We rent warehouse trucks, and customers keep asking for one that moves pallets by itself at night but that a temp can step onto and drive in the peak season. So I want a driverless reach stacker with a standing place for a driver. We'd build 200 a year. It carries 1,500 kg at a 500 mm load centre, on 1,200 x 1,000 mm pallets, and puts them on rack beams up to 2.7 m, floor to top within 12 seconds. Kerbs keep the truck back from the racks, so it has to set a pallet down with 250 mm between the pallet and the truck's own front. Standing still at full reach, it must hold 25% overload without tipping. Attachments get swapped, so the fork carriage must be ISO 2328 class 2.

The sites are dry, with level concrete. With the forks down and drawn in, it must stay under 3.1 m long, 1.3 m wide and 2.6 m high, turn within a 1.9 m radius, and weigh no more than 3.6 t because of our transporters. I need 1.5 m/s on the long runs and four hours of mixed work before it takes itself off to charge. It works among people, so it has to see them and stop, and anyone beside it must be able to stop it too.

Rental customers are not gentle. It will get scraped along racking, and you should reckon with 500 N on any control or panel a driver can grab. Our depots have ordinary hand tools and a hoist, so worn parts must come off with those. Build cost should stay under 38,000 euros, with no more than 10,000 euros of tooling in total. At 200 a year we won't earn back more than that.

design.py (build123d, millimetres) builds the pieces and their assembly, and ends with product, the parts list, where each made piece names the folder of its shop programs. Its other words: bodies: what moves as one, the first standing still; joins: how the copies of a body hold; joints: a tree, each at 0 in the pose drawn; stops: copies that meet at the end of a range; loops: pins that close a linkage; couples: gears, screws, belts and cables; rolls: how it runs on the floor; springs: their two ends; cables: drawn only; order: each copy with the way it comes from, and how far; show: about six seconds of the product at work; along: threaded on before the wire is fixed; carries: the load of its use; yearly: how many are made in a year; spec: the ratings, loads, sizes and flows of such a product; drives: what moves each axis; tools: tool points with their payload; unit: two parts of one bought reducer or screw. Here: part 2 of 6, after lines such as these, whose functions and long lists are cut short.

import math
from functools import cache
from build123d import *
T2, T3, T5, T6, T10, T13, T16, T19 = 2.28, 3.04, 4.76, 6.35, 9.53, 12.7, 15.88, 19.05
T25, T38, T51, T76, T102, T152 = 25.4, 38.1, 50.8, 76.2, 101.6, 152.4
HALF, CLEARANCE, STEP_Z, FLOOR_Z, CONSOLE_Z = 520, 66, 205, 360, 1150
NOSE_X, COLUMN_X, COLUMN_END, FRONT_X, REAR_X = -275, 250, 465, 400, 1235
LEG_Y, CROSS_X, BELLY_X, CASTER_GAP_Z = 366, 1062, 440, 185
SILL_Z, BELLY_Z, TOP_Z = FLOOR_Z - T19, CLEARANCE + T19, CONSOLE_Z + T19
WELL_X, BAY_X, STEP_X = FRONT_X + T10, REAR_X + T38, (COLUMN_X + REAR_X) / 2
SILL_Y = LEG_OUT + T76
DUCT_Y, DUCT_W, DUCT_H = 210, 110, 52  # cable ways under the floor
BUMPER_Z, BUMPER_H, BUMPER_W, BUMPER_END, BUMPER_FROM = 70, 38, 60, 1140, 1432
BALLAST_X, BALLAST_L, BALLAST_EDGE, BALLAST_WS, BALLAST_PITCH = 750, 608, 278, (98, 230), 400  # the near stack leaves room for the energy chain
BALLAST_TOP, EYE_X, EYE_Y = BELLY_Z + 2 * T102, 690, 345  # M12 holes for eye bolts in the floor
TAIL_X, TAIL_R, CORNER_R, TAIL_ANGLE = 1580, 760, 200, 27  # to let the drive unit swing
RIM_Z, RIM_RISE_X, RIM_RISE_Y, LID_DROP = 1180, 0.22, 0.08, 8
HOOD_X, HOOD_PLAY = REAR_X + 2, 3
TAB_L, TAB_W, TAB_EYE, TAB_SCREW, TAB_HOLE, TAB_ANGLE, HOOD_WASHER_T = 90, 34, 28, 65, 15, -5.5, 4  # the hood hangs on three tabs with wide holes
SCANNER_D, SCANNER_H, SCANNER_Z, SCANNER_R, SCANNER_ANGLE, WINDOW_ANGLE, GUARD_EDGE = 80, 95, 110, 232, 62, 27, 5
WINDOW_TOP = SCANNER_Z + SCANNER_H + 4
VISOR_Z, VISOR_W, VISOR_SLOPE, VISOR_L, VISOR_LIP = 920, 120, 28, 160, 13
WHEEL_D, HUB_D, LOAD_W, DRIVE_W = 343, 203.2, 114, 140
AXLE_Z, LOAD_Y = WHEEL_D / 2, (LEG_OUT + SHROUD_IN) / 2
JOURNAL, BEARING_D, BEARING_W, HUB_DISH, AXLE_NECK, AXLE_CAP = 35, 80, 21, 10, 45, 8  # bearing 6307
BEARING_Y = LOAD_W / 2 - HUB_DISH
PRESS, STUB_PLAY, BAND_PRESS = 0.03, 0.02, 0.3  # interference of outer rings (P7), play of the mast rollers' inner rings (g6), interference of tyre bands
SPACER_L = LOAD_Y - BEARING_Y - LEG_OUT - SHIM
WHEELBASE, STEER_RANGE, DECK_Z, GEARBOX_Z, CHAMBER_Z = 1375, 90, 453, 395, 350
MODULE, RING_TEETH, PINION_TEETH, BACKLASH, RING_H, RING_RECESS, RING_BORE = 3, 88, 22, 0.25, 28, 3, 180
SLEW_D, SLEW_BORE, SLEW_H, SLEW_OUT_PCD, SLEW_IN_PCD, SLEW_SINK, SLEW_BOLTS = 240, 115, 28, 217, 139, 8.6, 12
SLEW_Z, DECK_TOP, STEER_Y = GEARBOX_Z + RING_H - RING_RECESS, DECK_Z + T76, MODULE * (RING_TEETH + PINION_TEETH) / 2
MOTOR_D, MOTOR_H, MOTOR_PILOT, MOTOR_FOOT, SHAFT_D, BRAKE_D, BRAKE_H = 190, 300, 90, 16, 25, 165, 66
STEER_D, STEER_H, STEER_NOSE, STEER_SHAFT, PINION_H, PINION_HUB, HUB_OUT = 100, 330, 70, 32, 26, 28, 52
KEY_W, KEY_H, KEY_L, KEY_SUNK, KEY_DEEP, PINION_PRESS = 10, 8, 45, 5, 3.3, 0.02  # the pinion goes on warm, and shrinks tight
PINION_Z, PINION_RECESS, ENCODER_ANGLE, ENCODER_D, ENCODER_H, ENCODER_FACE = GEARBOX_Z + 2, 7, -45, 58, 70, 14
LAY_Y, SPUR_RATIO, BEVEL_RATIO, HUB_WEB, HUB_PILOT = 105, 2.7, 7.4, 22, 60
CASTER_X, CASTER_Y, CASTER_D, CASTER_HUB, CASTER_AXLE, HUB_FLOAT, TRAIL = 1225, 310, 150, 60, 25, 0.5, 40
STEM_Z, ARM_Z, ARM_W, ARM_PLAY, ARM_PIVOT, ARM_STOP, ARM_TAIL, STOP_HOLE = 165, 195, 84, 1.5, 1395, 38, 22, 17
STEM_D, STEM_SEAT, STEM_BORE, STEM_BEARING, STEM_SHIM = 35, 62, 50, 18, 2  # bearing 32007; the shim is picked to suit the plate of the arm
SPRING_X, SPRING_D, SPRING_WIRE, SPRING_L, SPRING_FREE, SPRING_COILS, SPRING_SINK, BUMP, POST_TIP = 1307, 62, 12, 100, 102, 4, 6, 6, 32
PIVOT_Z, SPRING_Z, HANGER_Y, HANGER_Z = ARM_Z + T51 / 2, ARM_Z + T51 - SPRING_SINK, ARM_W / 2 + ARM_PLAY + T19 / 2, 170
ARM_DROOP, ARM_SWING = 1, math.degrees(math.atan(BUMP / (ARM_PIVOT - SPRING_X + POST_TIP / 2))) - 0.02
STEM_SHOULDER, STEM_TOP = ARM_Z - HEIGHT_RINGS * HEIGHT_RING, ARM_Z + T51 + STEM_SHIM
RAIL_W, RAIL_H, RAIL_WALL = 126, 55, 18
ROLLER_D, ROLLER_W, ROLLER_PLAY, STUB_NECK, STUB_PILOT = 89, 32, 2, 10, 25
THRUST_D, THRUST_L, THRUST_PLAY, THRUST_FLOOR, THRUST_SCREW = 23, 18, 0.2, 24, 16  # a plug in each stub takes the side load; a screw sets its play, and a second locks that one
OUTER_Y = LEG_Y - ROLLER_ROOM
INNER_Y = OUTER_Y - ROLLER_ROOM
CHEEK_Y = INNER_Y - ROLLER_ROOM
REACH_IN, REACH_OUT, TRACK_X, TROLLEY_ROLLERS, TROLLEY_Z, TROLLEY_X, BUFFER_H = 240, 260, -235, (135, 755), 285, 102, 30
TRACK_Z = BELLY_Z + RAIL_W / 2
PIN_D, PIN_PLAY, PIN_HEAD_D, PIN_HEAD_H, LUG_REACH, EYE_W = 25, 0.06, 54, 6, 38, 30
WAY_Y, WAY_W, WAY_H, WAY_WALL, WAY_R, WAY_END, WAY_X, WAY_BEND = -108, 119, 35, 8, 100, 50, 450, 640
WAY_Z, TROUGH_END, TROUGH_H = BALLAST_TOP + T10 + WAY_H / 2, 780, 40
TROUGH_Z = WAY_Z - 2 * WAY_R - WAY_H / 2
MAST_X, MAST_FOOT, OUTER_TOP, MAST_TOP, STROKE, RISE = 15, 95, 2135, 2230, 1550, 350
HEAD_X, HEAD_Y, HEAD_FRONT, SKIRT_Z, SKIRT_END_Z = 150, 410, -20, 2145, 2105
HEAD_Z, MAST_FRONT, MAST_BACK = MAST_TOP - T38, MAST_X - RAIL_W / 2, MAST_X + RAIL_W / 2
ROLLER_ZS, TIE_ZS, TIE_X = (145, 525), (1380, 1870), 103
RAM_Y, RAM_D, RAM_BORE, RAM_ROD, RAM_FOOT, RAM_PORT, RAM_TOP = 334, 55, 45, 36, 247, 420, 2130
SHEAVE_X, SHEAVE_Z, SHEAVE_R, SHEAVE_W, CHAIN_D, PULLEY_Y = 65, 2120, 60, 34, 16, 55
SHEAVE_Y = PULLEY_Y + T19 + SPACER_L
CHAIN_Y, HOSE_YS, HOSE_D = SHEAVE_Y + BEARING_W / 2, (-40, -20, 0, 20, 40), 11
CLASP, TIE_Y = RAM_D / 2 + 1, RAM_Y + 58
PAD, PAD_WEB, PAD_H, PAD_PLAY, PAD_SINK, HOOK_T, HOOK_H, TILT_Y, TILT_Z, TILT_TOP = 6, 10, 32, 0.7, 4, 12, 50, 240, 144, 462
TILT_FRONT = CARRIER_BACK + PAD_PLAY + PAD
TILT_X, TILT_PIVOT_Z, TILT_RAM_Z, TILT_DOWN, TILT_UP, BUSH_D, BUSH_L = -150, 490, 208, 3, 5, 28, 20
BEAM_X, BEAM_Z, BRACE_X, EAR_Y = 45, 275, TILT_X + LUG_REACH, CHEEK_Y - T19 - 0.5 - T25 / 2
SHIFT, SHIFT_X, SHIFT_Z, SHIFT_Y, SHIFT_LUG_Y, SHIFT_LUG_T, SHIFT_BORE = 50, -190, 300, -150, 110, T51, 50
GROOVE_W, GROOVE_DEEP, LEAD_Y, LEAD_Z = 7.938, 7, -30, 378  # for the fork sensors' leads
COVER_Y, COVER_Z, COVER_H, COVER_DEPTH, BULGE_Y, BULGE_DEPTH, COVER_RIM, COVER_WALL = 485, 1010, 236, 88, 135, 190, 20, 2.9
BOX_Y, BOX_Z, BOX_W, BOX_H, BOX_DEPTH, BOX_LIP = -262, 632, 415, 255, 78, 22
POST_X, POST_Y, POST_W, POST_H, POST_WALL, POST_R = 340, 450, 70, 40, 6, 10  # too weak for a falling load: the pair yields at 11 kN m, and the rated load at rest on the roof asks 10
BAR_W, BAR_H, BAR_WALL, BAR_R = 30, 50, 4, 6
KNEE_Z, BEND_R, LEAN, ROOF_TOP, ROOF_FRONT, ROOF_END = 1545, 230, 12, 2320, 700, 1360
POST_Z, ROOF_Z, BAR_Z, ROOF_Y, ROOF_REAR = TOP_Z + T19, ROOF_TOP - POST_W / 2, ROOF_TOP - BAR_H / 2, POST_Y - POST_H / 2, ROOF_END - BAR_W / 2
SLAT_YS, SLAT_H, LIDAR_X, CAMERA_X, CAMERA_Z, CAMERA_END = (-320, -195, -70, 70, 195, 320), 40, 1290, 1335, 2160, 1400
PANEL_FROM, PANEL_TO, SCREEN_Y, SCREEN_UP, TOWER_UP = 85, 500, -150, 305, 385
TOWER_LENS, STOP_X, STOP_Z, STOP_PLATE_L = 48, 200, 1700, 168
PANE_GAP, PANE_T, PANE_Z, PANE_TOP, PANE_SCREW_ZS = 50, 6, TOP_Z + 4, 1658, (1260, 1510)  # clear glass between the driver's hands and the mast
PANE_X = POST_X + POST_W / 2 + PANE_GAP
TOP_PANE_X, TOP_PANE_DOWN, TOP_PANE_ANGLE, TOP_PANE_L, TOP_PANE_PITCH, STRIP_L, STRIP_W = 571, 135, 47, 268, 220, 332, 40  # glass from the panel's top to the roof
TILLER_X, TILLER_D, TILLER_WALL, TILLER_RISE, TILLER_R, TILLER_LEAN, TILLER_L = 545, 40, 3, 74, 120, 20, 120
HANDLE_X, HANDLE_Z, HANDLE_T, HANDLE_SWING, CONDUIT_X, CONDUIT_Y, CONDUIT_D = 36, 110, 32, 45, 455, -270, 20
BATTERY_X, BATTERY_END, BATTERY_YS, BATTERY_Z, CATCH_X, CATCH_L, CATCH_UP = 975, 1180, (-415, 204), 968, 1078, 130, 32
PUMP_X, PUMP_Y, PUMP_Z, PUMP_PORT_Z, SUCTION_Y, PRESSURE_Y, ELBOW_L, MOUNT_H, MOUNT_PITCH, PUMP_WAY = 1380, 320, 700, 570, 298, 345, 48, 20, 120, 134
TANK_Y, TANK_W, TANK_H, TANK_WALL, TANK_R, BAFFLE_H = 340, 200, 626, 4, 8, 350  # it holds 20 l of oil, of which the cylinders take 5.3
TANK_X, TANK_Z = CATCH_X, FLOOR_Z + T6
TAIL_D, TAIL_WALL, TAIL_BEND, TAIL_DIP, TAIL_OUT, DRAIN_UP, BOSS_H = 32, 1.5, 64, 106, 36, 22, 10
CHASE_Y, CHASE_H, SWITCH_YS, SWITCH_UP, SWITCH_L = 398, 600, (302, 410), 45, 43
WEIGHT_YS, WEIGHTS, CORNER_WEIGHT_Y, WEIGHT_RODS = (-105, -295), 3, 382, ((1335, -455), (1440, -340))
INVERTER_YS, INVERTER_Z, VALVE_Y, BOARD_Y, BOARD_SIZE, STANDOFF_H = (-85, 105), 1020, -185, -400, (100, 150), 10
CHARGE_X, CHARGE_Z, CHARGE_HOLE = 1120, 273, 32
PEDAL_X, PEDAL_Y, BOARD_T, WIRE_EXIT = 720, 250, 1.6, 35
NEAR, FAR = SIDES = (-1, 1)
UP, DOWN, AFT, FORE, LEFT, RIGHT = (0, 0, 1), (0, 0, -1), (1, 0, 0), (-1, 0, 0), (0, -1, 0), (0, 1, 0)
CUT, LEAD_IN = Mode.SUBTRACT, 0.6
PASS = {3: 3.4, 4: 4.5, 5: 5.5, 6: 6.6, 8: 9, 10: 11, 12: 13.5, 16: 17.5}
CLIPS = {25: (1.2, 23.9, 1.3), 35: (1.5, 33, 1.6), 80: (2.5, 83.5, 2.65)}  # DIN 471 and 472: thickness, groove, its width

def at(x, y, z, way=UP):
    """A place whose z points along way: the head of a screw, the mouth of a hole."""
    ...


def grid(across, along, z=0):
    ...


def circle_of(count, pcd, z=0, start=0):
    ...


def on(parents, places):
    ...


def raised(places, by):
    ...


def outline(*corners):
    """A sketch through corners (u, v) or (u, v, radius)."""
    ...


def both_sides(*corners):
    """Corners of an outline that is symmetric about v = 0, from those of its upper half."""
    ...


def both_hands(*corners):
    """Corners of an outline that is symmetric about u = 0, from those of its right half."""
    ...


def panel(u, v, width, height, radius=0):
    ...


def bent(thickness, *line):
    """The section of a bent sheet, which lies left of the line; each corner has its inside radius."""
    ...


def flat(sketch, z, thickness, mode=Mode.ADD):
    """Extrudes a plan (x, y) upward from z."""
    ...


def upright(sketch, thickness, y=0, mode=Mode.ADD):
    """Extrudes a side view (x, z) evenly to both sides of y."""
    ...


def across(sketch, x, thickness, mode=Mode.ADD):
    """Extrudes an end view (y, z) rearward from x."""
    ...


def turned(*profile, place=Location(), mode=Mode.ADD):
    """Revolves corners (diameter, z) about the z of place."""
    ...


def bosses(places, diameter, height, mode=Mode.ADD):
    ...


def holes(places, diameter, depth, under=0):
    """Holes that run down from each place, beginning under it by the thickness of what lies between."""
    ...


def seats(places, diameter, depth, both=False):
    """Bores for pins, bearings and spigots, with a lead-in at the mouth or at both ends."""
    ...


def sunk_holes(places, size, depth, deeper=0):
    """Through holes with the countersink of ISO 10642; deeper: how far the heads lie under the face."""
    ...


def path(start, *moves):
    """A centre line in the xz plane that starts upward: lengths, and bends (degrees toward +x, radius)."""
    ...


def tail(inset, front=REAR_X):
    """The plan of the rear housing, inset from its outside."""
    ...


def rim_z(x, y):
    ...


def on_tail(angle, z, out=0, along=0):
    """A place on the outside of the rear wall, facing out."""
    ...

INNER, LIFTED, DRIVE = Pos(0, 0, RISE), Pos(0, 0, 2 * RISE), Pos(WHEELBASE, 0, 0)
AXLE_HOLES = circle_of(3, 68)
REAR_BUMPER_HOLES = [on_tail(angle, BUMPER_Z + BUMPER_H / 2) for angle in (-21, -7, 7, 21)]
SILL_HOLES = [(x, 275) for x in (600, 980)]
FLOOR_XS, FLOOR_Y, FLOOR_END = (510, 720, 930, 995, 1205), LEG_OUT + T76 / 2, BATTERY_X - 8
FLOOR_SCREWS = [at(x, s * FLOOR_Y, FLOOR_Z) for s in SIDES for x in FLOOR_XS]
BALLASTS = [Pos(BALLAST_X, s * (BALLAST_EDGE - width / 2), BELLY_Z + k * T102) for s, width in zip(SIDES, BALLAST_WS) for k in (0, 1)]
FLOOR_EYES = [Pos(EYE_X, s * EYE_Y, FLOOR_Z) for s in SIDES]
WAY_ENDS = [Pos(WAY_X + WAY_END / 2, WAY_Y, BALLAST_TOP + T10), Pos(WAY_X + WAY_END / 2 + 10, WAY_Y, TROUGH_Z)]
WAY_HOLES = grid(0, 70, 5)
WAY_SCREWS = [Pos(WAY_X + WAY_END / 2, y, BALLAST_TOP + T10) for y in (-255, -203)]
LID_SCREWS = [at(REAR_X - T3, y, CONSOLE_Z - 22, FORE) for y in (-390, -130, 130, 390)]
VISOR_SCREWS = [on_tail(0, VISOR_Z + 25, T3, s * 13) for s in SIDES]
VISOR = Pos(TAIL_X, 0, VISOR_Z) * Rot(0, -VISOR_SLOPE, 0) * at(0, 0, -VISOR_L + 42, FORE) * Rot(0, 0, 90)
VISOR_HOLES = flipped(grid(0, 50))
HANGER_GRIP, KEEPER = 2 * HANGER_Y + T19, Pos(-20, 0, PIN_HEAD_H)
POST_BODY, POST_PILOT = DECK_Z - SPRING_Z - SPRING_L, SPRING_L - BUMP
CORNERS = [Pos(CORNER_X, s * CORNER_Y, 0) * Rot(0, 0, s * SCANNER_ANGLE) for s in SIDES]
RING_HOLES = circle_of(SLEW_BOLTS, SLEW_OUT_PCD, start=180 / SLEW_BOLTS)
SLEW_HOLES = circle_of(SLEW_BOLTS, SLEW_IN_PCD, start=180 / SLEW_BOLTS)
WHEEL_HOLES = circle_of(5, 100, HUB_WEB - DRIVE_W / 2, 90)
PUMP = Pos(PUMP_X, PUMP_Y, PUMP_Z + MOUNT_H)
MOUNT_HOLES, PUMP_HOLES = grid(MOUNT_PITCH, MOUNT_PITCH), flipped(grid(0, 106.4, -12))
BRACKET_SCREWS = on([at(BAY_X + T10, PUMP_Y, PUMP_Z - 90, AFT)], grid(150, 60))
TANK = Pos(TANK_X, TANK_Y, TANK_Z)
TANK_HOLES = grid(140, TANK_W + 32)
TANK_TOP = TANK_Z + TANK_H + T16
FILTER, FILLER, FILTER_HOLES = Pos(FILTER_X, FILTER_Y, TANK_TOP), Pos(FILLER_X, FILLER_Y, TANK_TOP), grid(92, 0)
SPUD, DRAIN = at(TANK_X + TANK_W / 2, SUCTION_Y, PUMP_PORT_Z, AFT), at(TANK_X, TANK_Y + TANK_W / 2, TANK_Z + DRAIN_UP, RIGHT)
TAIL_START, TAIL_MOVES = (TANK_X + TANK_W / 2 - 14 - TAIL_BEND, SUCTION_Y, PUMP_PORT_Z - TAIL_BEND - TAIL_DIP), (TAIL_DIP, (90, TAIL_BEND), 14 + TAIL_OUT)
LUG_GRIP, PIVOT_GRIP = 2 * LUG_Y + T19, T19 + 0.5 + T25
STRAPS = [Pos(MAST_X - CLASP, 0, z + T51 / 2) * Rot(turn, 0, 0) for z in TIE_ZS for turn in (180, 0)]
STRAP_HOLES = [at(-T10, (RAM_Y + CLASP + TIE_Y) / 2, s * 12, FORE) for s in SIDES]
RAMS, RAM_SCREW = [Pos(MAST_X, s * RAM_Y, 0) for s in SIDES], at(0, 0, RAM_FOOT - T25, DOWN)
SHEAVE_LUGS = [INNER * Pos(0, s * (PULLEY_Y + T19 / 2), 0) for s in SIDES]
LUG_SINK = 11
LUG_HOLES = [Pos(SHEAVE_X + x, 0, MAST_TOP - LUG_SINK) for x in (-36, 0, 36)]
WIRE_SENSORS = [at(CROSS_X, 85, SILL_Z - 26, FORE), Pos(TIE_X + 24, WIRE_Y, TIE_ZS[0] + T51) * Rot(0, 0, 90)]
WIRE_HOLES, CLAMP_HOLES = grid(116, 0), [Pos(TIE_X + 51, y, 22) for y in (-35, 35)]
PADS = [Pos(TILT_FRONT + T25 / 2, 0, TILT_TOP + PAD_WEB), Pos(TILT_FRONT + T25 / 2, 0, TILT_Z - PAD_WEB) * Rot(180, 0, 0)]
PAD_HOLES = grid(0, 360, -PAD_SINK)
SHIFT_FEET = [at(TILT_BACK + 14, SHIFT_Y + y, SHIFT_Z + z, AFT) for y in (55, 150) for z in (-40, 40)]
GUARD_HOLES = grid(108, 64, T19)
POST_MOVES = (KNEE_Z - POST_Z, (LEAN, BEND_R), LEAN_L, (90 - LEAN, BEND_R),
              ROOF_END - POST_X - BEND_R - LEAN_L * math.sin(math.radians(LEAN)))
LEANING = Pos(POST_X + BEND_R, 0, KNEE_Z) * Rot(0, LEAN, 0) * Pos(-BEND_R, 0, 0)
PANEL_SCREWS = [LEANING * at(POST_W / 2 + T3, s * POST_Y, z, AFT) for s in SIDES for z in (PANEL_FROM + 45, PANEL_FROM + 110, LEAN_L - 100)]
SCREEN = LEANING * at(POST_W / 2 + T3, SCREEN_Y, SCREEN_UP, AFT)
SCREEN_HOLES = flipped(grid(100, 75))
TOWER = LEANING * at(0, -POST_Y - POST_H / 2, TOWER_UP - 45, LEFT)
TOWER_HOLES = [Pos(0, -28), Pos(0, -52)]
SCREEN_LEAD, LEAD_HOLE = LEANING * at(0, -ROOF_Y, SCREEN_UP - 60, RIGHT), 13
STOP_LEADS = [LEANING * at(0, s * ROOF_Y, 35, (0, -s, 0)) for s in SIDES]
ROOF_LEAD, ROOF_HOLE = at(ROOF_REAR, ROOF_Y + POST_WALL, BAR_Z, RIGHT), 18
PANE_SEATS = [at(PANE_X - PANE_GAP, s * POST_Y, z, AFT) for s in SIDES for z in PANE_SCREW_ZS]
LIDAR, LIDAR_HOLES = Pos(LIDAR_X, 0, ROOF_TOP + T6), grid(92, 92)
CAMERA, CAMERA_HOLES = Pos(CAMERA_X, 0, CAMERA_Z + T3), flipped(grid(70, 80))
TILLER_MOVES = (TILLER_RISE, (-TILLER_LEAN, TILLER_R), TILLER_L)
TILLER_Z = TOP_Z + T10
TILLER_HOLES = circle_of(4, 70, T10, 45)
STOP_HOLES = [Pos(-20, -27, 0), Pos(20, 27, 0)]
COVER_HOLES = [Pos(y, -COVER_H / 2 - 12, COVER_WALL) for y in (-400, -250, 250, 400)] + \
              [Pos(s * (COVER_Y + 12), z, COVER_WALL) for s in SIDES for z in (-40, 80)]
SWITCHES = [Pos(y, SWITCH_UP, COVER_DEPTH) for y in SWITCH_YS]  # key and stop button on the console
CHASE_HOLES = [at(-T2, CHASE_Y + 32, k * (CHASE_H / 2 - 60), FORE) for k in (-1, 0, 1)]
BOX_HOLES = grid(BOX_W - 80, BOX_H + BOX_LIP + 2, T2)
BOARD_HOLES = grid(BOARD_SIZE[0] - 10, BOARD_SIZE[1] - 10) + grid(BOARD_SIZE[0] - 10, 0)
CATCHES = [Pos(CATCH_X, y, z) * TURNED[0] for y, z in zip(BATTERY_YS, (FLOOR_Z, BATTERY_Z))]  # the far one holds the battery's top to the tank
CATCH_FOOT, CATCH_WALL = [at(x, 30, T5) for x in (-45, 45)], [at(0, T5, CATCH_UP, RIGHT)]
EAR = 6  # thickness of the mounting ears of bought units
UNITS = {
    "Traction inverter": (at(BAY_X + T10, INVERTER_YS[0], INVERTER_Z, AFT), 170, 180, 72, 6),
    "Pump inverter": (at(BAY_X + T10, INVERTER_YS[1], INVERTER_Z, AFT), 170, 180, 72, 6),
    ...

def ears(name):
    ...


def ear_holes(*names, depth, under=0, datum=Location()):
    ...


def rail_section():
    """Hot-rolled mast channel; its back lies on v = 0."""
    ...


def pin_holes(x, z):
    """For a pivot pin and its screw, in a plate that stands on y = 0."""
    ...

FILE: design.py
def make_scanner_guard():
    """A roof over a rear scanner; it reaches past the scanner all round, so that rack uprights meet it first."""
    half = SCANNER_D / 2 + GUARD_EDGE
    with BuildPart() as part:
        flat(outline(*both_sides((CORNER_R - 20, half), (SCANNER_R + half, half, half - 1))), WINDOW_TOP, T13)
        bosses([Pos(0, 0, WINDOW_TOP)], 2 * CORNER_R, T13, CUT)
    return part.part


def make_lug():
    with BuildPart() as part:
        upright(outline(*both_sides((0, 35), (LUG_REACH + 28, 27, 24))), T19)
        pin_holes(LUG_REACH, 0)
    return part.part


def make_near_sill():
    """A solid bar, for its weight."""
    with BuildPart() as part:
        upright(panel((COLUMN_END + REAR_X) / 2, (STEP_Z + SILL_Z) / 2, REAR_X - COLUMN_END - 8, SILL_Z - STEP_Z, 8), T76)
        holes([at(x, T76 / 2, z, RIGHT) for x, z in SILL_HOLES], 12, 30)
        holes([at(x, 0, SILL_Z) for x in FLOOR_XS], 10, 28)
    return part.part


def make_far_sill():
    sill = Pos(0, FLOOR_Y, 0)
    with BuildPart() as part:
        add(make_near_sill().mirror(Plane.XZ))
        ear_holes("Charging contacts", depth=16, datum=sill)
        holes([sill.inverse() * UNITS["Charging contacts"][0]], CHARGE_HOLE, T76)
    return part.part


def make_ballast(width=BALLAST_WS[1]):
    with BuildPart() as part:
        flat(panel(0, 0, BALLAST_L, width, 12), 0, T102)
        holes(grid(BALLAST_PITCH, 0, T102), PASS[16], T102)
    return part.part


def make_narrow_ballast():
    with BuildPart() as part:
        add(make_ballast(BALLAST_WS[0]))
        holes(on([BALLASTS[1].inverse()], WAY_SCREWS), 8, 22, T10)
    return part.part


def make_chain_bracket():  # holds the fixed end of the energy chain
    low, high = -BALLAST_EDGE + 6, WAY_Y + WAY_W / 2
    with BuildPart() as part:
        flat(panel(WAY_X + WAY_END / 2, (low + high) / 2, WAY_END, high - low, 6), BALLAST_TOP, T10)
        sunk_holes(WAY_SCREWS, 8, T10)
        holes(on(WAY_ENDS[:1], WAY_HOLES), 4, T10, 5)
    return part.part


def make_step_weight():  # fills the room under the step
    with BuildPart() as part:
        upright(panel((COLUMN_END + CROSS_X) / 2, (CLEARANCE + STEP_Z - T6) / 2, CROSS_X - COLUMN_END, STEP_Z - T6 - CLEARANCE - 12, 8), T76)
    return part.part


def make_counterweight(edge=WEIGHT_YS[1]):
    with BuildPart() as part:
        flat(tail(T13 + 4, BAY_X + 6), 0, T152)
        flat(panel(TAIL_X, edge + HALF, 2 * HALF, 2 * HALF), 0, T152, CUT)
        holes([Pos(x, y, T152) for x, y in WEIGHT_RODS], PASS[16], T152)
    return part.part


def make_wide_counterweight():
    return make_counterweight(WEIGHT_YS[0])


def make_corner_weight():  # under the deck, outboard of a caster
    with BuildPart() as part:
        flat(tail(T13 + 4, BAY_X), -T102 / 2, T102)
        flat(panel(TAIL_X, CORNER_WEIGHT_Y - HALF, 2 * HALF, 2 * HALF), -T102 / 2, T102, CUT)
    return part.part


def make_floor():
    with BuildPart() as part:
        flat(panel((WELL_X + FLOOR_END) / 2, 0, FLOOR_END - WELL_X - 4, 2 * (SILL_Y + 8), 6), SILL_Z, T19)
        sunk_holes([p for p in FLOOR_SCREWS if p.position.X < FLOOR_END], 10, T19)
        ear_holes("Pedal", depth=T19)
        holes([Pos(PEDAL_X, PEDAL_Y, FLOOR_Z)], 21, T19)
        holes(FLOOR_EYES, 12, T19)
    return part.part


def make_battery_shelf():
    notch = DUCT_Y + DUCT_W / 2 + 90
    with BuildPart() as part:
        flat(outline(*both_sides((FLOOR_END, SILL_Y + 8, 6), (REAR_X - 2, SILL_Y + 8, 6), (REAR_X - 2, notch, 6), (BATTERY_END + 2, notch, 12))), SILL_Z, T19)
        sunk_holes([p for p in FLOOR_SCREWS if p.position.X > FLOOR_END], 10, T19)
        holes(on(CATCHES[:1], CATCH_FOOT), 8, T19, T5)
        holes(on([TANK], TANK_HOLES), 8, T19, T6)
    return part.part


def make_mat():
    with BuildPart() as part:
        flat(panel((WELL_X + BATTERY_X) / 2, 0, BATTERY_X - WELL_X - 16, 2 * SILL_Y, 45), FLOOR_Z, 5)
        flat(panel(PEDAL_X, PEDAL_Y, 158, 158, 8), FLOOR_Z, 5, CUT)
        bosses([p for p in FLOOR_SCREWS if p.position.X < FLOOR_END] + FLOOR_EYES, 32, 5, CUT)  # the floor comes up with its mat on
    return part.part


def make_battery_catch():
    with BuildPart() as part:
        across(bent(T5, (0, 48), (0, 0, 6), (48, 0)), -CATCH_L / 2, CATCH_L)
        holes(CATCH_FOOT + CATCH_WALL, PASS[8], T5)
    return part.part


# ---------------------------------------------------------------- covers


def make_chase_cover():  # keeps hands from the drive unit and shields the hoses behind the battery
    with BuildPart() as part:
        flat(bent(T2, (BATTERY_END + 5 - REAR_X, CHASE_Y), (0, CHASE_Y, 3), (0, CHASE_Y + 45)), -CHASE_H / 2, CHASE_H)
        holes(CHASE_HOLES, PASS[5], T2)
    return part.part


def make_hood():
    """Heavy rolled plate: it guards the drive bay and is part of the counterweight."""
    middle = Wire(tail(T13 / 2, REAR_X - 30).edges().sort_by(Axis.X)[1:])
    with BuildPart() as part:
        flat(tail(0, HOOD_X), CLEARANCE, 1300)
        flat(tail(T13), CLEARANCE, 1300, CUT)
        stations = [(middle @ (k / 40), middle % (k / 40)) for k in range(41)]
        sections = [Plane((p.X, p.Y, rim_z(p.X, p.Y)), x_dir=UP, z_dir=way) * panel(125, 0, 250, 3 * T13) for p, way in stations]
        add(Solid.make_loft([section.wire() for section in sections]), mode=CUT)
        for corner in on(CORNERS, [Rot(0, 0, -WINDOW_ANGLE / 2)]):
            sill = SCANNER_Z - T10
            revolve(corner * (Plane.XZ * panel(CORNER_R, (sill + WINDOW_TOP) / 2, 4 * T13, WINDOW_TOP - sill)), corner.z_axis, WINDOW_ANGLE, mode=CUT)
        holes(REAR_BUMPER_HOLES, 6, T13 + 2, -1)
        holes(VISOR_SCREWS, 5, T13 + T3 + 1)
        holes([on_tail(1.5, VISOR_Z - 60), on_tail(14, BUMPER_Z + BUMPER_H / 2)], 13, T13 + 2, -1)  # for the leads
    return part.part


def make_hood_tab():  # the hood is screwed down by it, and lifted by an eye bolt in it
    with BuildPart() as part:
        flat(outline(*both_sides((0, TAB_W / 2), (TAB_L, TAB_W / 2, 10))), 0, T13)
        holes([Pos(TAB_SCREW, 0, T13)], TAB_HOLE, T13)
        holes([Pos(TAB_EYE, 0, T13)], 12, T13)
    return part.part


def make_lid():
    normal = Vector(-RIM_RISE_X, -RIM_RISE_Y, 1).normalized()
    edge = Vector(0, 1, RIM_RISE_Y).normalized()
    corner = Vector(REAR_X - T3, 0, rim_z(REAR_X - T3, 0) - LID_DROP)
    section, top = Plane(corner, x_dir=AFT, z_dir=-edge), Plane(corner, x_dir=edge.cross(normal), z_dir=normal)
    slope = section.to_local_coords(corner + top.x_dir * 400)
    rim = Wire(tail(T13 + 3, REAR_X + 20).edges().sort_by(Axis.X)[1:])
    points = [top.to_local_coords(Vector(p.X, p.Y, rim_z(p.X, p.Y) - LID_DROP)) for p in (rim @ (k / 48) for k in range(49))]
    with BuildSketch() as plan:
        with BuildLine():
            Spline(*[(p.X, p.Y) for p in points])
            Polyline((points[-1].X, points[-1].Y), (-20, points[-1].Y), (-20, points[0].Y), (points[0].X, points[0].Y))
        make_face()
    with BuildPart(mode=Mode.PRIVATE) as keep:
        extrude(top.offset(10) * plan.sketch, 25, dir=-normal)
        across(panel(0, CONSOLE_Z + 160, 2 * HALF, 400), REAR_X - 2 * T3, 3 * T3)
    with BuildPart() as part:
        extrude(section * bent(T3, (slope.X, slope.Y), (0, 0, 4), (0, -200)), HALF - T13 - 22, both=True)
        add(keep.part, mode=Mode.INTERSECT)
        holes(LID_SCREWS, PASS[6], T3)
        for k in range(-5, 6):  # vents
            extrude(top * panel(150, 36 * k, 130, 10, 4.9), T3, dir=-normal, mode=CUT)
    return part.part


def make_visor():
    turn = math.radians(VISOR_SLOPE)
    tip = (TAIL_X + VISOR_L * math.sin(turn), VISOR_Z - VISOR_L * math.cos(turn))
    with BuildPart() as part:
        upright(bent(T3, (TAIL_X, VISOR_Z + 38), (TAIL_X, VISOR_Z, 4), (*tip, 4), (tip[0] - VISOR_LIP * math.cos(turn), tip[1] - VISOR_LIP * math.sin(turn))), VISOR_W)
        holes(VISOR_SCREWS, PASS[5], T3)
        holes(raised(on([VISOR], VISOR_HOLES), T3), PASS[4], T3)
    return part.part


def console_form(grow):
    """The console's tub, from the bulkhead toward the driver; grow = 0 is its inside."""
    low, high, draft = COVER_DEPTH - COVER_WALL + grow, BULGE_DEPTH - COVER_WALL + grow, math.tan(math.radians(5))
    half, tall = COVER_Y - COVER_WALL + grow, COVER_H / 2 - COVER_WALL + grow
    slant = grow * math.tan(math.radians(25))
    with BuildPart() as part:
        upright(outline(*both_hands((half, 0), (half - draft * low, low, 30 + grow), (BULGE_Y + 70 + slant, low, 55 - grow),
                                    (BULGE_Y - 15 + slant, high, 65 + grow))), 2 * COVER_H)
        across(outline(*both_hands((tall, 0), (tall - draft * 2 * high, 2 * high))), -HALF, 2 * HALF, Mode.INTERSECT)
        fillet([e for face in part.faces().sort_by(Axis.Y)[:: len(part.faces()) - 1] for e in face.edges() if e.center().Z > 1], 18 + grow)
    return part.part


def make_console_cover():
    with BuildPart() as part:
        add(console_form(COVER_WALL))
        flat(panel(0, -COVER_RIM / 4, 2 * (COVER_Y + COVER_RIM), COVER_H + 1.5 * COVER_RIM), 0, COVER_WALL)
        add(console_form(0), mode=CUT)
        holes(COVER_HOLES, PASS[5], COVER_WALL)
        holes([at(y, COVER_H / 2, x - WELL_X, RIGHT) for x, y in ((TILLER_X, 0), (CONDUIT_X, CONDUIT_Y))], 21, 30)  # for the tiller's leads
        holes(SWITCHES, 22.5, COVER_WALL)  # IEC 60947-5-1 mounting holes
        holes(on([Pos(UNITS["Sounder"][0].position.Y, -15, COVER_DEPTH)], [Location(), *circle_of(6, 28)]), 6, COVER_WALL)  # for the sounder
        holes([at(30 * k, -COVER_H / 2, COVER_DEPTH + 20, LEFT) for k in range(-3, 4)], 10, 30)  # vents under the computer
    return part.part


def make_valve_cover():
    half, tall, corner = BOX_W / 2, BOX_H / 2, 3 + T2
    with BuildPart() as part:
        across(bent(T2, (-tall - BOX_LIP, 0), (-tall + T2, 0, 3), (-tall + T2, BOX_DEPTH - T2, 3), (tall - T2, BOX_DEPTH - T2, 3), (tall - T2, 0, 3), (tall + BOX_LIP, 0)),
               corner - half, BOX_W - 2 * corner)
        upright(bent(T2, (half, 1), (half, BOX_DEPTH, 3), (-half, BOX_DEPTH, 3), (-half, 1)), BOX_H - 2 * corner - 4)
        holes(BOX_HOLES, PASS[5], T2)
    return part.part


# ---------------------------------------------------------------- guard and tiller


def tube_section(width, height, wall, radius):
    with BuildSketch() as sketch:
        RectangleRounded(width, height, radius)
        RectangleRounded(width - 2 * wall, height - 2 * wall, radius - wall, mode=CUT)
    return sketch.sketch


def make_post(side):
    with BuildPart() as part:
        sweep(Pos(POST_X, side * POST_Y, POST_Z) * tube_section(POST_W, POST_H, POST_WALL, POST_R), path((POST_X, side * POST_Y, POST_Z), *POST_MOVES))
        holes([p for p in PANEL_SCREWS if p.position.Y * side > 0], 4, POST_WALL + 1, T3)
        holes([p for p in PANE_SEATS if p.position.Y * side > 0], 6, POST_WALL + 1)
        holes([STOP_LEADS[side > 0]], LEAD_HOLE, POST_WALL + 1)
        if side == NEAR:
            holes(on([TOWER], TOWER_HOLES), 4, POST_WALL + 1)
            holes([TOWER, SCREEN_LEAD], LEAD_HOLE, POST_WALL + 1)  # for the leads
        else:
            holes([ROOF_LEAD], ROOF_HOLE, POST_WALL)
    return part.part


def make_near_post():
    return make_post(NEAR)


def make_far_post():
    return make_post(FAR)


def make_guard_foot():
    with BuildPart() as part:
        flat(panel(0, 0, 144, 100, 10), 0, T19)
        holes(GUARD_HOLES, PASS[12], T19)
        holes([Pos(0, 0, T19)], 21, T19)
    return part.part


def make_button_plate():
    """Holds a stop button ahead of its post, where a palm strikes it wherever the mast stands."""
    with BuildPart() as part:
        flat(outline(*both_sides((-42, 42, 8), (STOP_PLATE_L, 42))), -T6, T6)
        holes(STOP_HOLES, 4, T6)
        holes([Location()], LEAD_HOLE, T6)
    return part.part


def make_pane_spacer():
    with BuildPart() as part:
        turned((PASS[6], 0), (20, 0), (20, PANE_GAP), (PASS[6], PANE_GAP))
    return part.part


def make_pane():
    with BuildPart() as part:
        across(panel(0, (PANE_Z + PANE_TOP) / 2, 2 * POST_Y + POST_H, PANE_TOP - PANE_Z, 15), PANE_X, PANE_T)
        holes(raised(PANE_SEATS, PANE_GAP + PANE_T), 7.5, PANE_T)
    return part.part


def make_pane_strip():
    """Bridges the bend of a post and carries the top pane."""
    with BuildPart() as part:
        flat(panel(-14, 0, STRIP_L, STRIP_W, 3), 0, T6)
        holes(grid(TOP_PANE_PITCH, 0, T6), 6, T6)
    return part.part


def make_top_pane():
    with BuildPart() as part:
        flat(panel(0, 0, TOP_PANE_L, 2 * ROOF_Y - 6, 10), -PANE_T - 1.6, PANE_T)
        holes(grid(TOP_PANE_PITCH, 2 * ROOF_Y - STRIP_W), 7.5, PANE_T + 1.6)
    return part.part


def make_roof_bar():
    with BuildPart() as part:
        upright(tube_section(BAR_W, BAR_H, BAR_WALL, BAR_R), 2 * ROOF_Y)
        holes([at(-BAR_W / 2, 0, 0, FORE)], 21, BAR_WALL + 1)  # for the leads
    return part.part


def make_slat():
    with BuildPart() as part:
        upright(panel((ROOF_FRONT + ROOF_REAR) / 2, ROOF_TOP - SLAT_H / 2, ROOF_REAR - ROOF_FRONT - BAR_W, SLAT_H), T6)
    return part.part


def make_lidar_plate():
    with BuildPart() as part:
        flat(panel(0, 0, 2 * (ROOF_END - LIDAR_X) - 10, 2 * SLAT_YS[3] + 20, 12), -T6, T6)
        holes(LIDAR_HOLES, 5, T6)
        holes([Location()], 21, T6)
    return part.part


def make_camera_hood():
    half, front, bar = SLAT_YS[3] + T6 / 2 + T3, LIDAR_X - 75, ROOF_REAR - BAR_W / 2 - 3
    with BuildPart() as part:
        across(bent(T3, (-half, ROOF_TOP - 12), (-half, CAMERA_Z, 4), (half, CAMERA_Z, 4), (half, ROOF_TOP - 12)), front, CAMERA_END - front)
        upright(outline((front, CAMERA_Z), (front + 45, CAMERA_Z), (front + 45, CAMERA_Z + 22), (front, CAMERA_Z + 80)), 3 * half, mode=CUT)
        upright(panel(bar + 100, ROOF_TOP - BAR_H + 47, 200, 100, 4), 3 * half, mode=CUT)
        holes(raised(on([CAMERA], CAMERA_HOLES), T3), PASS[5], T3)
    return part.part


def make_panel():
    """Keeps hands out of the mast and carries the screen; drawn upright."""
    with BuildPart() as part:
        upright(bent(T3, (POST_W / 2, PANEL_TO), (POST_W / 2, PANEL_FROM, 4), (POST_W / 2 + 25, PANEL_FROM)), 2 * POST_Y + POST_H)
        holes(on([LEANING.inverse()], PANEL_SCREWS), PASS[4], T3)
        holes(raised(on([LEANING.inverse() * SCREEN], SCREEN_HOLES), T3), PASS[4], T3)
        holes([LEANING.inverse() * SCREEN], 21, T3)
    return part.part


def make_tiller_arm():
    with BuildPart() as part:
        with BuildSketch(Plane.XY.offset(TILLER_Z)):
            with Locations((TILLER_X, 0)):
                Circle(TILLER_D / 2)
                Circle(TILLER_D / 2 - TILLER_WALL, mode=CUT)
        sweep(path=path((TILLER_X, 0, TILLER_Z), *TILLER_MOVES))
    return part.part


def make_tiller_flange():
    with BuildPart() as part:
        bosses([Location()], 96, T10)
        holes(TILLER_HOLES, PASS[6], T10)
        holes([Pos(0, 0, T10)], 21, T10)
    return part.part


# ---------------------------------------------------------------- wheels, steering and casters


def make_load_hub():
    half, seat, rim = LOAD_W / 2, BEARING_Y - BEARING_W, HUB_D + BAND_PRESS
    with BuildPart() as part:
        turned(*both_sides((rim, half - 3), (rim - 2, half), (170, half), (160, BEARING_Y), (BEARING_D + 1, BEARING_Y),
                           (BEARING_D - PRESS, BEARING_Y - 0.5), (BEARING_D - PRESS, seat), (BEARING_D - 10, seat)))
    return part.part


def make_load_axle():
    """z = 0 is the middle of the wheel."""
    tip, cap, journal, neck = LEG_Y + 1 - LOAD_Y, HALF - LOAD_Y, JOURNAL - 0.02, AXLE_NECK - 0.1
    with BuildPart() as part:
        turned((0, tip), (journal - 2, tip), (journal, tip + 1), (journal, BEARING_Y), (neck - 1, BEARING_Y), (neck, BEARING_Y + 0.5), (neck, cap),
               (90, cap), (90, cap + AXLE_CAP - 1), (88, cap + AXLE_CAP), (0, cap + AXLE_CAP))
        holes(raised(AXLE_HOLES, cap + AXLE_CAP), PASS[8], AXLE_CAP)
    return part.part


def make_spacer():
    with BuildPart() as part:
        turned((JOURNAL + 0.5, 0), (AXLE_NECK, 0), (AXLE_NECK, SPACER_L), (JOURNAL + 0.5, SPACER_L))
    return part.part


def make_distance_sleeve():
    """Carries the axle's clamping from one inner ring to the other; its collar keeps it in line until the axle is in."""
    half = BEARING_Y - BEARING_W
    with BuildPart() as part:
        turned(*both_sides((JOURNAL + 0.5, half), (AXLE_NECK, half), (AXLE_NECK, 4), (BEARING_D - 11, 4)))
    return part.part


def make_drive_hub():
    half, rim = DRIVE_W / 2, HUB_D + BAND_PRESS
    with BuildPart() as part:
        turned((HUB_PILOT + 2, -half), (rim - 2, -half), (rim, 3 - half), (rim, half - 3), (rim - 2, half), (174, half), (170, half - 2),
               (170, HUB_WEB - half), (HUB_PILOT, HUB_WEB - half), (HUB_PILOT, 1 - half))
        holes(WHEEL_HOLES, PASS[12], HUB_WEB)
    return part.part


def gear_outline(teeth):
    """Involute teeth of 20 degrees, with a tooth on +x."""
    pitch = MODULE * teeth / 2
    base, tip, root = pitch * math.cos(math.radians(20)), pitch + MODULE, pitch - 1.25 * MODULE
    involute = lambda r: math.sqrt((r / base) ** 2 - 1) - math.acos(base / r) if r > base else 0
    half = lambda r: (math.pi * MODULE - BACKLASH) / 4 / pitch + involute(pitch) - involute(r)
    polar = lambda r, a: (r * math.cos(a), r * math.sin(a))
    start = max(base, root)
    with BuildSketch() as sketch:
        with BuildLine():
            for k in range(teeth):
                a, b = 2 * math.pi * k / teeth, 2 * math.pi * (k + 1) / teeth
                for s in SIDES:
                    ThreePointArc(*[polar(r, a + s * half(r)) for r in (start, pitch, tip)])
                    if start > root:
                        Line(polar(root, a + s * half(start)), polar(start, a + s * half(start)))
                Line(polar(tip, a - half(tip)), polar(tip, a + half(tip)))
                Line(polar(root, a + half(start)), polar(root, b - half(start)))
        make_face()
    return sketch.sketch


def make_ring_gear(teeth=True):
    with BuildPart() as part:
        if teeth:
            flat(gear_outline(RING_TEETH), 0, RING_H)
        else:
            bosses([Location()], MODULE * (RING_TEETH + 2), RING_H)
        seat = RING_H - RING_RECESS
        turned((0, 0), (RING_BORE + 1, 0), (RING_BORE, 0.5), (RING_BORE, seat), (SLEW_D, seat), (SLEW_D, RING_H - 0.5), (SLEW_D + 1, RING_H), (0, RING_H), mode=CUT)
        holes(raised(RING_HOLES, seat), PASS[8], seat)
    return part.part


def make_pinion(teeth=True):
    top = PINION_H + PINION_HUB
    with BuildPart() as part:
        if teeth:
            flat(gear_outline(PINION_TEETH), 0, PINION_H)
        else:
            bosses([Location()], MODULE * (PINION_TEETH + 2), PINION_H)
        turned((0, PINION_H), (HUB_OUT, PINION_H), (HUB_OUT, top - 1), (HUB_OUT - 2, top), (0, top))
        turned((0, 0), (STEER_SHAFT + 12, 0), (STEER_SHAFT + 12, PINION_RECESS), (STEER_SHAFT, PINION_RECESS), (STEER_SHAFT, top - 0.5), (STEER_SHAFT + 1, top), (0, top), mode=CUT)
        if teeth:
            flat(panel(STEER_SHAFT / 2, 0, 2 * KEY_DEEP, KEY_W), 0, top, CUT)  # keyway DIN 6885
    return part.part


def make_pinion_washer():
    """Clamps the pinion against the shoulder of its shaft."""
    with BuildPart() as part:
        bosses([Pos(0, 0, -T6)], STEER_SHAFT + 10, T6)
        sunk_holes([Location()], 8, T6)
    return part.part


def make_slewing_seat():
    """Centres the slewing bearing under the deck and keeps its outer ring clear."""
    top = DECK_Z - SLEW_Z - SLEW_H
    with BuildPart() as part:
        turned((70, -8), (SLEW_BORE - 1, -8), (SLEW_BORE - 0.03, -7.5), (SLEW_BORE - 0.03, 0), (164, 0), (164, top), (MOTOR_PILOT - 0.05, top),
               (MOTOR_PILOT - 0.05, top + 7.5), (MOTOR_PILOT - 1, top + 8), (70, top + 8))
        holes(raised(SLEW_HOLES, top), PASS[8], top)
    return part.part

def make_caster_arm():
    pivot, top = ARM_PIVOT - CASTER_X, ARM_Z + T51
    with BuildPart() as part:
        flat(outline(*both_sides((-ARM_W / 2 - 2, ARM_W / 2, 30), (pivot + ARM_STOP + ARM_TAIL, ARM_W / 2, 6))), ARM_Z, T51)
        seats([at(0, 0, ARM_Z, DOWN), at(0, 0, top)], STEM_SEAT - PRESS, STEM_BEARING)
        holes([at(0, 0, ARM_Z, DOWN)], STEM_BORE, T51)
        holes([at(SPRING_X - CASTER_X, 0, top)], SPRING_D + 2, SPRING_SINK)
        seats([at(pivot, ARM_W / 2, PIVOT_Z, RIGHT)], PIN_D, ARM_W, both=True)
        holes([at(pivot + ARM_STOP, ARM_W / 2, PIVOT_Z + (STOP_HOLE - 12) / 2 - ARM_STOP * math.radians(ARM_DROOP) - 0.02, RIGHT)], STOP_HOLE, ARM_W)
    return part.part


def clip_end(size, diameter, z, way=1):
    """Corners of a shaft's end from a circlip groove at z onward."""
    _, groove, width = CLIPS[size]
    return [(diameter, z), (groove, z), (groove, z + way * width), (diameter, z + way * width), (diameter, z + way * (width + 2.5)),
            (diameter - 2, z + way * (width + 3.5)), (0, z + way * (width + 3.5))]


def make_caster_stem():
    journal = STEM_D - 0.02
    with BuildPart() as part:
        turned((0, STEM_Z), (52, STEM_Z), (52, STEM_SHOULDER - 4), (45, STEM_SHOULDER - 4), (45, STEM_SHOULDER), (journal, STEM_SHOULDER), *clip_end(STEM_D, journal, STEM_TOP))
    return part.part


def make_caster_foot():
    with BuildPart() as part:
        upright(outline((-22, STEM_Z), (-22, CASTER_D / 2 + 20, 20), (TRAIL - 18, CASTER_D / 2 - 28, 20), (TRAIL + 30, CASTER_D / 2 - 28, 24),
                        (TRAIL + 30, CASTER_D / 2 + 20, 20), (22, STEM_Z)), T25)
        seats([at(TRAIL, T25 / 2, CASTER_D / 2, RIGHT)], CASTER_AXLE, T25, both=True)
    return part.part


def make_through_axle(size, half):
    with BuildPart() as part:
        turned(*clip_end(size, size - 0.02, -half, -1)[::-1], *clip_end(size, size - 0.02, half))
    return part.part


def make_caster_axle():
    return make_through_axle(CASTER_AXLE, T25 / 2 + CASTER_HUB + HUB_FLOAT)


def make_spring_post():
    """Seats the spring; its tip is the arm's bump stop."""
    pilot, tip = SPRING_D - 2 * SPRING_WIRE - 2, POST_BODY + POST_PILOT
    with BuildPart() as part:
        turned((PASS[12], 0), (SPRING_D + 2, 0), (SPRING_D + 2, POST_BODY), (pilot, POST_BODY), (pilot, tip - 3), (POST_TIP, tip),
               (20, tip), (20, POST_BODY), (PASS[12], POST_BODY))
    return part.part


def make_caster_spring():
    with BuildPart() as part:
        turned((SPRING_D - 2 * SPRING_WIRE, 0), (SPRING_D, 0), (SPRING_D, SPRING_L), (SPRING_D - 2 * SPRING_WIRE, SPRING_L))
    return part.part


def make_pin(grip):
    """The head bears on z = 0; a screw through it keeps the pin in and from turning."""
    shank = PIN_D - PIN_PLAY
    with BuildPart() as part:
        turned((0, PIN_HEAD_H), (PIN_HEAD_D - 2, PIN_HEAD_H), (PIN_HEAD_D, PIN_HEAD_H - 1), (PIN_HEAD_D, 0), (shank, 0), (shank, -grip), (shank - 2, -grip - 2), (0, -grip - 2))
        holes([KEEPER], PASS[6], PIN_HEAD_H)
    return part.part


def make_arm_pin():
    return make_pin(HANGER_GRIP)


def make_lug_pin():
    return make_pin(LUG_GRIP)


# ---------------------------------------------------------------- hydraulic unit


def make_pump_bracket():
    reach = PUMP_X + MOUNT_PITCH / 2 + 22
    with BuildPart() as part:
        upright(bent(T10, (reach, PUMP_Z), (BAY_X, PUMP_Z, 15), (BAY_X, PUMP_Z - 145)), 200, PUMP_Y)
        flat(outline((reach + 1, PUMP_Y + 45), (reach + 1, PUMP_Y + 101), (reach - 36, PUMP_Y + 101)), PUMP_Z - T10, T10, CUT)
        holes([PUMP], PUMP_WAY, T10, MOUNT_H)
        holes(on([PUMP], MOUNT_HOLES), 8, T10, MOUNT_H)
        holes(BRACKET_SCREWS, PASS[10], T10)
        across(panel(PUMP_Y, PUMP_PORT_Z - 15, 104, 90, 20), BAY_X, T10, CUT)
    return part.part


def make_tank_shell():
    with BuildPart() as part:
        flat(tube_section(TANK_W, TANK_W, TANK_WALL, TANK_R), 0, TANK_H)
        holes([TANK.inverse() * SPUD], TAIL_D, TANK_WALL + 1)
        holes([TANK.inverse() * DRAIN], 28, TANK_WALL + 1)
    return part.part


def make_baffle():
    """Parts the return from the suction; its lower corners let both halves drain."""
    half = TANK_W / 2 - TANK_WALL - 0.3
    with BuildPart() as part:
        upright(outline(*both_hands((half - 15, 0), (half, 15), (half, BAFFLE_H))), T3)
    return part.part


def make_drain_boss():
    with BuildPart() as part:
        turned((22, -TANK_WALL), (27.8, -TANK_WALL), (27.8, 0), (36, 0), (36, BOSS_H), (22, BOSS_H))  # M22 x 1.5
    return part.part


def make_tank_base():
    with BuildPart() as part:
        flat(panel(0, 0, TANK_W + 8, TANK_W + 56, 8), -T6, T6)
        holes(TANK_HOLES, PASS[8], T6)
    return part.part


def make_tank_top():
    with BuildPart() as part:
        flat(panel(TANK_X, TANK_Y, TANK_W + 12, TANK_W + 12, 10), TANK_TOP - T16, T16)
        flat(panel(TANK_X, BATTERY_YS[1] + 25, 60, 50), TANK_TOP - T16, T16)
        holes(on(CATCHES[1:], CATCH_WALL), 8, 18, T5)
        holes([FILTER], 66, T16)
        holes(on([FILTER], FILTER_HOLES), 6, 12)  # blind, so that no oil passes the filter's seal
        holes([FILLER], 24, T16)  # M24 x 1.5
    return part.part


def make_suction_tail():
    """Dips to the tank's floor, and takes a suction hose of 32."""
    with BuildPart() as part:
        with BuildSketch(Plane(TAIL_START)):
            Circle(TAIL_D / 2)
            Circle(TAIL_D / 2 - TAIL_WALL, mode=CUT)
        sweep(path=path(TAIL_START, *TAIL_MOVES))
    return part.part


def make_heat_plate():
    with BuildPart() as part:
        across(panel(sum(INVERTER_YS) / 2, INVERTER_Z, INVERTER_YS[1] - INVERTER_YS[0] + 180, 236, 8), BAY_X, T10)
        for name in ("Traction inverter", "Pump inverter"):
            holes(on([UNITS[name][0]], ears(name)), PASS[6], T10, EAR)
    return part.part


def make_driver_board():
    with BuildPart() as part:
        flat(panel(0, 0, *BOARD_SIZE), 0, BOARD_T)
        holes(raised(BOARD_HOLES, BOARD_T), 3.2, BOARD_T)
    return part.part


# ---------------------------------------------------------------- trolley and mast


def make_roller_stub():
    journal, back = JOURNAL - STUB_PLAY, -RAIL_WALL  # flush with the web, on which the next stage's plugs run
    end = clip_end(JOURNAL, journal, STUB_NECK + BEARING_W)
    with BuildPart() as part:
        turned((0, back), (STUB_PILOT - 2, back), (STUB_PILOT - 0.1, back + 1), (STUB_PILOT - 0.1, 0), (46, 0), (46, STUB_NECK), (journal, STUB_NECK), *end)
        bosses([Pos(0, 0, THRUST_FLOOR)], THRUST_D, THRUST_L, CUT)
        holes([Pos(0, 0, THRUST_FLOOR)], 12, THRUST_FLOOR - back)
    return part.part


def make_thrust_plug():
    plug = THRUST_D - 0.1
    with BuildPart() as part:
        turned((0, 0), (plug - 1, 0), (plug, 0.5), (plug, THRUST_L - 1), (plug - 2, THRUST_L), (0, THRUST_L))
    return part.part


def make_trolley_side():
    end = CROSS_X - BUFFER_H - REACH_IN
    with BuildPart() as part:
        upright(outline((MAST_BACK, MAST_FOOT), (end, MAST_FOOT, 15), (end, TROLLEY_Z, 10), (HEAD_X + 90, TROLLEY_Z, 40), (HEAD_X, SILL_Z - 12, 20),
                        (HEAD_X, 620, 60), (MAST_BACK + 25, 760), (MAST_BACK, 760)), T19)
        holes([at(x, T19 / 2, TRACK_Z, RIGHT) for x in TROLLEY_ROLLERS], STUB_PILOT, T19)
    return part.part


def make_trolley_beam():
    with BuildPart() as part:
        across(panel(0, (MAST_FOOT + SILL_Z - 12) / 2, 2 * (OUTER_Y - T19), SILL_Z - 12 - MAST_FOOT), TROLLEY_X, T19)
    return part.part


def make_trough():  # carries the lower run of the energy chain
    half, start = WAY_W / 2 + 2 + T3, TROLLEY_X + T19
    with BuildPart() as part:
        across(bent(T3, (WAY_Y - half, TROUGH_Z + TROUGH_H), (WAY_Y - half, TROUGH_Z - T3, 3.5), (WAY_Y + half, TROUGH_Z - T3, 3.5), (WAY_Y + half, TROUGH_Z + TROUGH_H)),
               start, TROUGH_END - start)
        holes(on(WAY_ENDS[1:], WAY_HOLES), 4, T3, 5)
    return part.part


def make_outer_rail():
    with BuildPart() as part:
        flat(rail_section(), MAST_FOOT, OUTER_TOP - MAST_FOOT)
    return part.part


def make_inner_rail():
    with BuildPart() as part:
        flat(rail_section(), MAST_FOOT, HEAD_Z - MAST_FOOT)
        holes([at(0, 0, z, RIGHT) for z in ROLLER_ZS], STUB_PILOT, RAIL_WALL)
    return part.part


def make_mast_tie():
    """Joins the outer rails, holds both cylinders upright and anchors the chains."""
    gap = OUTER_Y - RAIL_H - 2
    with BuildPart() as part:
        flat(outline(*both_sides((TIE_X + 36, PULLEY_Y, 10), (TIE_X, PULLEY_Y), (TIE_X, gap, 10), (MAST_BACK, gap), (MAST_BACK, OUTER_Y), (MAST_X + CLASP, OUTER_Y),
                                 (MAST_X + CLASP, RAM_Y + CLASP, CLASP - 1), (MAST_X - CLASP, RAM_Y + CLASP), (MAST_X - CLASP, TIE_Y),
                                 (HEAD_X - 50, TIE_Y, 30), (HEAD_X, OUTER_Y + 10, 30), (HEAD_X + 2, 200, 60), (HEAD_X + 26, 130, 60))), 0, T51)
        bosses([Pos(MAST_BACK, s * OUTER_Y) for s in SIDES], 10, T51, CUT)
        holes([Pos(SHEAVE_X + SHEAVE_R, s * CHAIN_Y, T51) for s in SIDES], PASS[16], T51)
        holes(on([Pos(0, 0, -TIE_ZS[0]) * WIRE_SENSORS[1]], WIRE_HOLES), 5, 16)
        holes([Pos(0, 0, -TIE_ZS[0]) * WIRE_SENSORS[1] * Pos(WIRE_EXIT, 0, 0)], 9, T51)
        holes(raised(CLAMP_HOLES, T51), 5, 16, 22)
        holes(on([Pos(0, 0, -TIE_ZS[0])], on(STRAPS[:2], STRAP_HOLES)), 8, 22, T10)
    return part.part


def make_cylinder_strap():  # closes the tie; with it off, the cylinder comes out forward
    with BuildPart() as part:
        across(panel((OUTER_Y + 2 + TIE_Y) / 2, 0, TIE_Y - OUTER_Y - 2, T51, 6), -T10, T10)
        holes(STRAP_HOLES, PASS[8], T10)
    return part.part


def make_cylinder_foot():
    with BuildPart() as part:
        flat(outline((-50, OUTER_Y - RAM_Y), (50, OUTER_Y - RAM_Y), (40, 28, 12), (-40, 28, 12)), RAM_FOOT - T25, T25)
        sunk_holes([RAM_SCREW], 12, T25)
    return part.part


def make_inner_tie():
    with BuildPart() as part:
        across(panel(0, MAST_FOOT + 90, 2 * INNER_Y - 24, 150, 10), MAST_BACK, T19)
    return part.part


def make_mast_head():
    with BuildPart() as part:
        flat(outline(*both_sides((MAST_FRONT - 8, INNER_Y + 15, 20), (HEAD_FRONT, OUTER_Y + 20, 20), (HEAD_FRONT, HEAD_Y, 6), (HEAD_X, HEAD_Y, 2 * T13 + 7))), HEAD_Z, T38)
        holes(raised(RAMS, MAST_TOP), PASS[16], T38)
        holes(raised(RAMS, MAST_TOP), 26, 17)
        lugs = on([INNER.inverse()], on(SHEAVE_LUGS, LUG_HOLES))
        holes(lugs, PASS[10], T38 - LUG_SINK)
        bosses(lugs, 18, LUG_SINK, CUT)
    return part.part


def make_head_skirt():
    with BuildPart() as part:
        flat(bent(T13, (HEAD_FRONT, -HEAD_Y), (HEAD_X, -HEAD_Y, 20), (HEAD_X, HEAD_Y, 20), (HEAD_FRONT, HEAD_Y)), SKIRT_END_Z, HEAD_Z - SKIRT_END_Z)
        upright(outline((HEAD_X - 100, SKIRT_END_Z), (HEAD_X + 1, SKIRT_END_Z), (HEAD_X + 1, SKIRT_Z), (HEAD_X - 70, SKIRT_Z)), 3 * HEAD_Y, mode=CUT)
    return part.part


def make_sheave_lug():
    with BuildPart() as part:
        upright(outline((SHEAVE_X - 55, HEAD_Z), (SHEAVE_X - 38, SHEAVE_Z - 40, 25), (SHEAVE_X + 38, SHEAVE_Z - 40, 25), (SHEAVE_X + 55, HEAD_Z)), T19)
        seats([at(SHEAVE_X, T19 / 2, SHEAVE_Z, RIGHT)], JOURNAL, T19)
        holes([at(SHEAVE_X, 0, SHEAVE_Z - 40, DOWN)], 8, 24)
        holes(LUG_HOLES, 10, 30, T38 - LUG_SINK)
    return part.part


def make_sheave_axle():
    return make_through_axle(JOURNAL, SHEAVE_Y + BEARING_W)


def make_sheave():
    """z = 0 is the inner face of its bearing."""
    tread, rim, bore, (_, groove, width) = 2 * SHEAVE_R - CHAIN_D, 2 * SHEAVE_R + 6, BEARING_D - PRESS, CLIPS[BEARING_D]
    back, front = (BEARING_W - SHEAVE_W) / 2, (BEARING_W + SHEAVE_W) / 2
    with BuildPart() as part:
        turned((BEARING_D - 10, back), (rim, back), (rim, back + 6), (tread, back + 6), (tread, front - 6), (rim, front - 6), (rim, front), (BEARING_D + 1, front),
               (bore, front - 0.5), (bore, BEARING_W + width), (groove, BEARING_W + width), (groove, BEARING_W), (bore, BEARING_W),
               (bore, 0), (BEARING_D - 10, 0))
    return part.part


def make_hose_pulley():
    half, rim, root = PULLEY_Y - 1, 2 * SHEAVE_R + 4, 2 * SHEAVE_R - HOSE_D - 1
    with BuildPart() as part:
        turned((JOURNAL + 0.3, -half), (rim, -half), *[c for y in HOSE_YS for c in ((rim, y - 7), (root, y - 7), (root, y + 7), (rim, y + 7))], (rim, half), (JOURNAL + 0.3, half))
    return part.part


# ---------------------------------------------------------------- carriage and forks


def make_carriage_side():
    back, top = BEAM_X + T25, ROLLER_ZS[1] + 45
    with BuildPart() as part:
        upright(outline((BRACE_X - 10, MAST_FOOT, 20), (back, MAST_FOOT), (back, top, 15), (TILT_X - 36, top, 40), (TILT_X - 36, TILT_PIVOT_Z - 45, 30), (BRACE_X - 10, 340, 60)), T19)
        holes([at(MAST_X, T19 / 2, z, RIGHT) for z in ROLLER_ZS], STUB_PILOT, T19)
        pin_holes(TILT_X, TILT_PIVOT_Z)
    return part.part


def make_carriage_beam():
    with BuildPart() as part:
        across(panel(0, -80, 2 * (CHEEK_Y - T19), 160), 0, T25)
    return part.part


def make_chain_shelf():
    with BuildPart() as part:
        flat(outline(*both_sides((SHEAVE_X - SHEAVE_R + 15, PULLEY_Y, 10), (SHEAVE_X - SHEAVE_R - 32, PULLEY_Y + 12, 10), (SHEAVE_X - SHEAVE_R - 32, CHEEK_Y - T19),
                                 (BEAM_X + T25, CHEEK_Y - T19))), BEAM_Z, T19)
        holes([Pos(SHEAVE_X - SHEAVE_R, s * CHAIN_Y, BEAM_Z + T19) for s in SIDES], PASS[16], T19)
    return part.part


def make_tilt_plate():
    with BuildPart() as part:
        across(panel(0, (TILT_Z + TILT_TOP) / 2, 2 * TILT_Y, TILT_TOP - TILT_Z), TILT_FRONT, T25)
        across(panel(SHIFT_LUG_Y + SHIFT_LUG_T / 2, SHIFT_Z, 2 * SHIFT + SHIFT_LUG_T + 12, 84, 12), TILT_FRONT, T25, CUT)
        across(panel(LEAD_Y, LEAD_Z, 2 * SHIFT + 24, 36, 17), TILT_FRONT, T25, CUT)
        holes(SHIFT_FEET, 10, T25, 14)
        holes(on(PADS, PAD_HOLES), 5, 18, PAD_WEB - PAD_SINK)
    return part.part
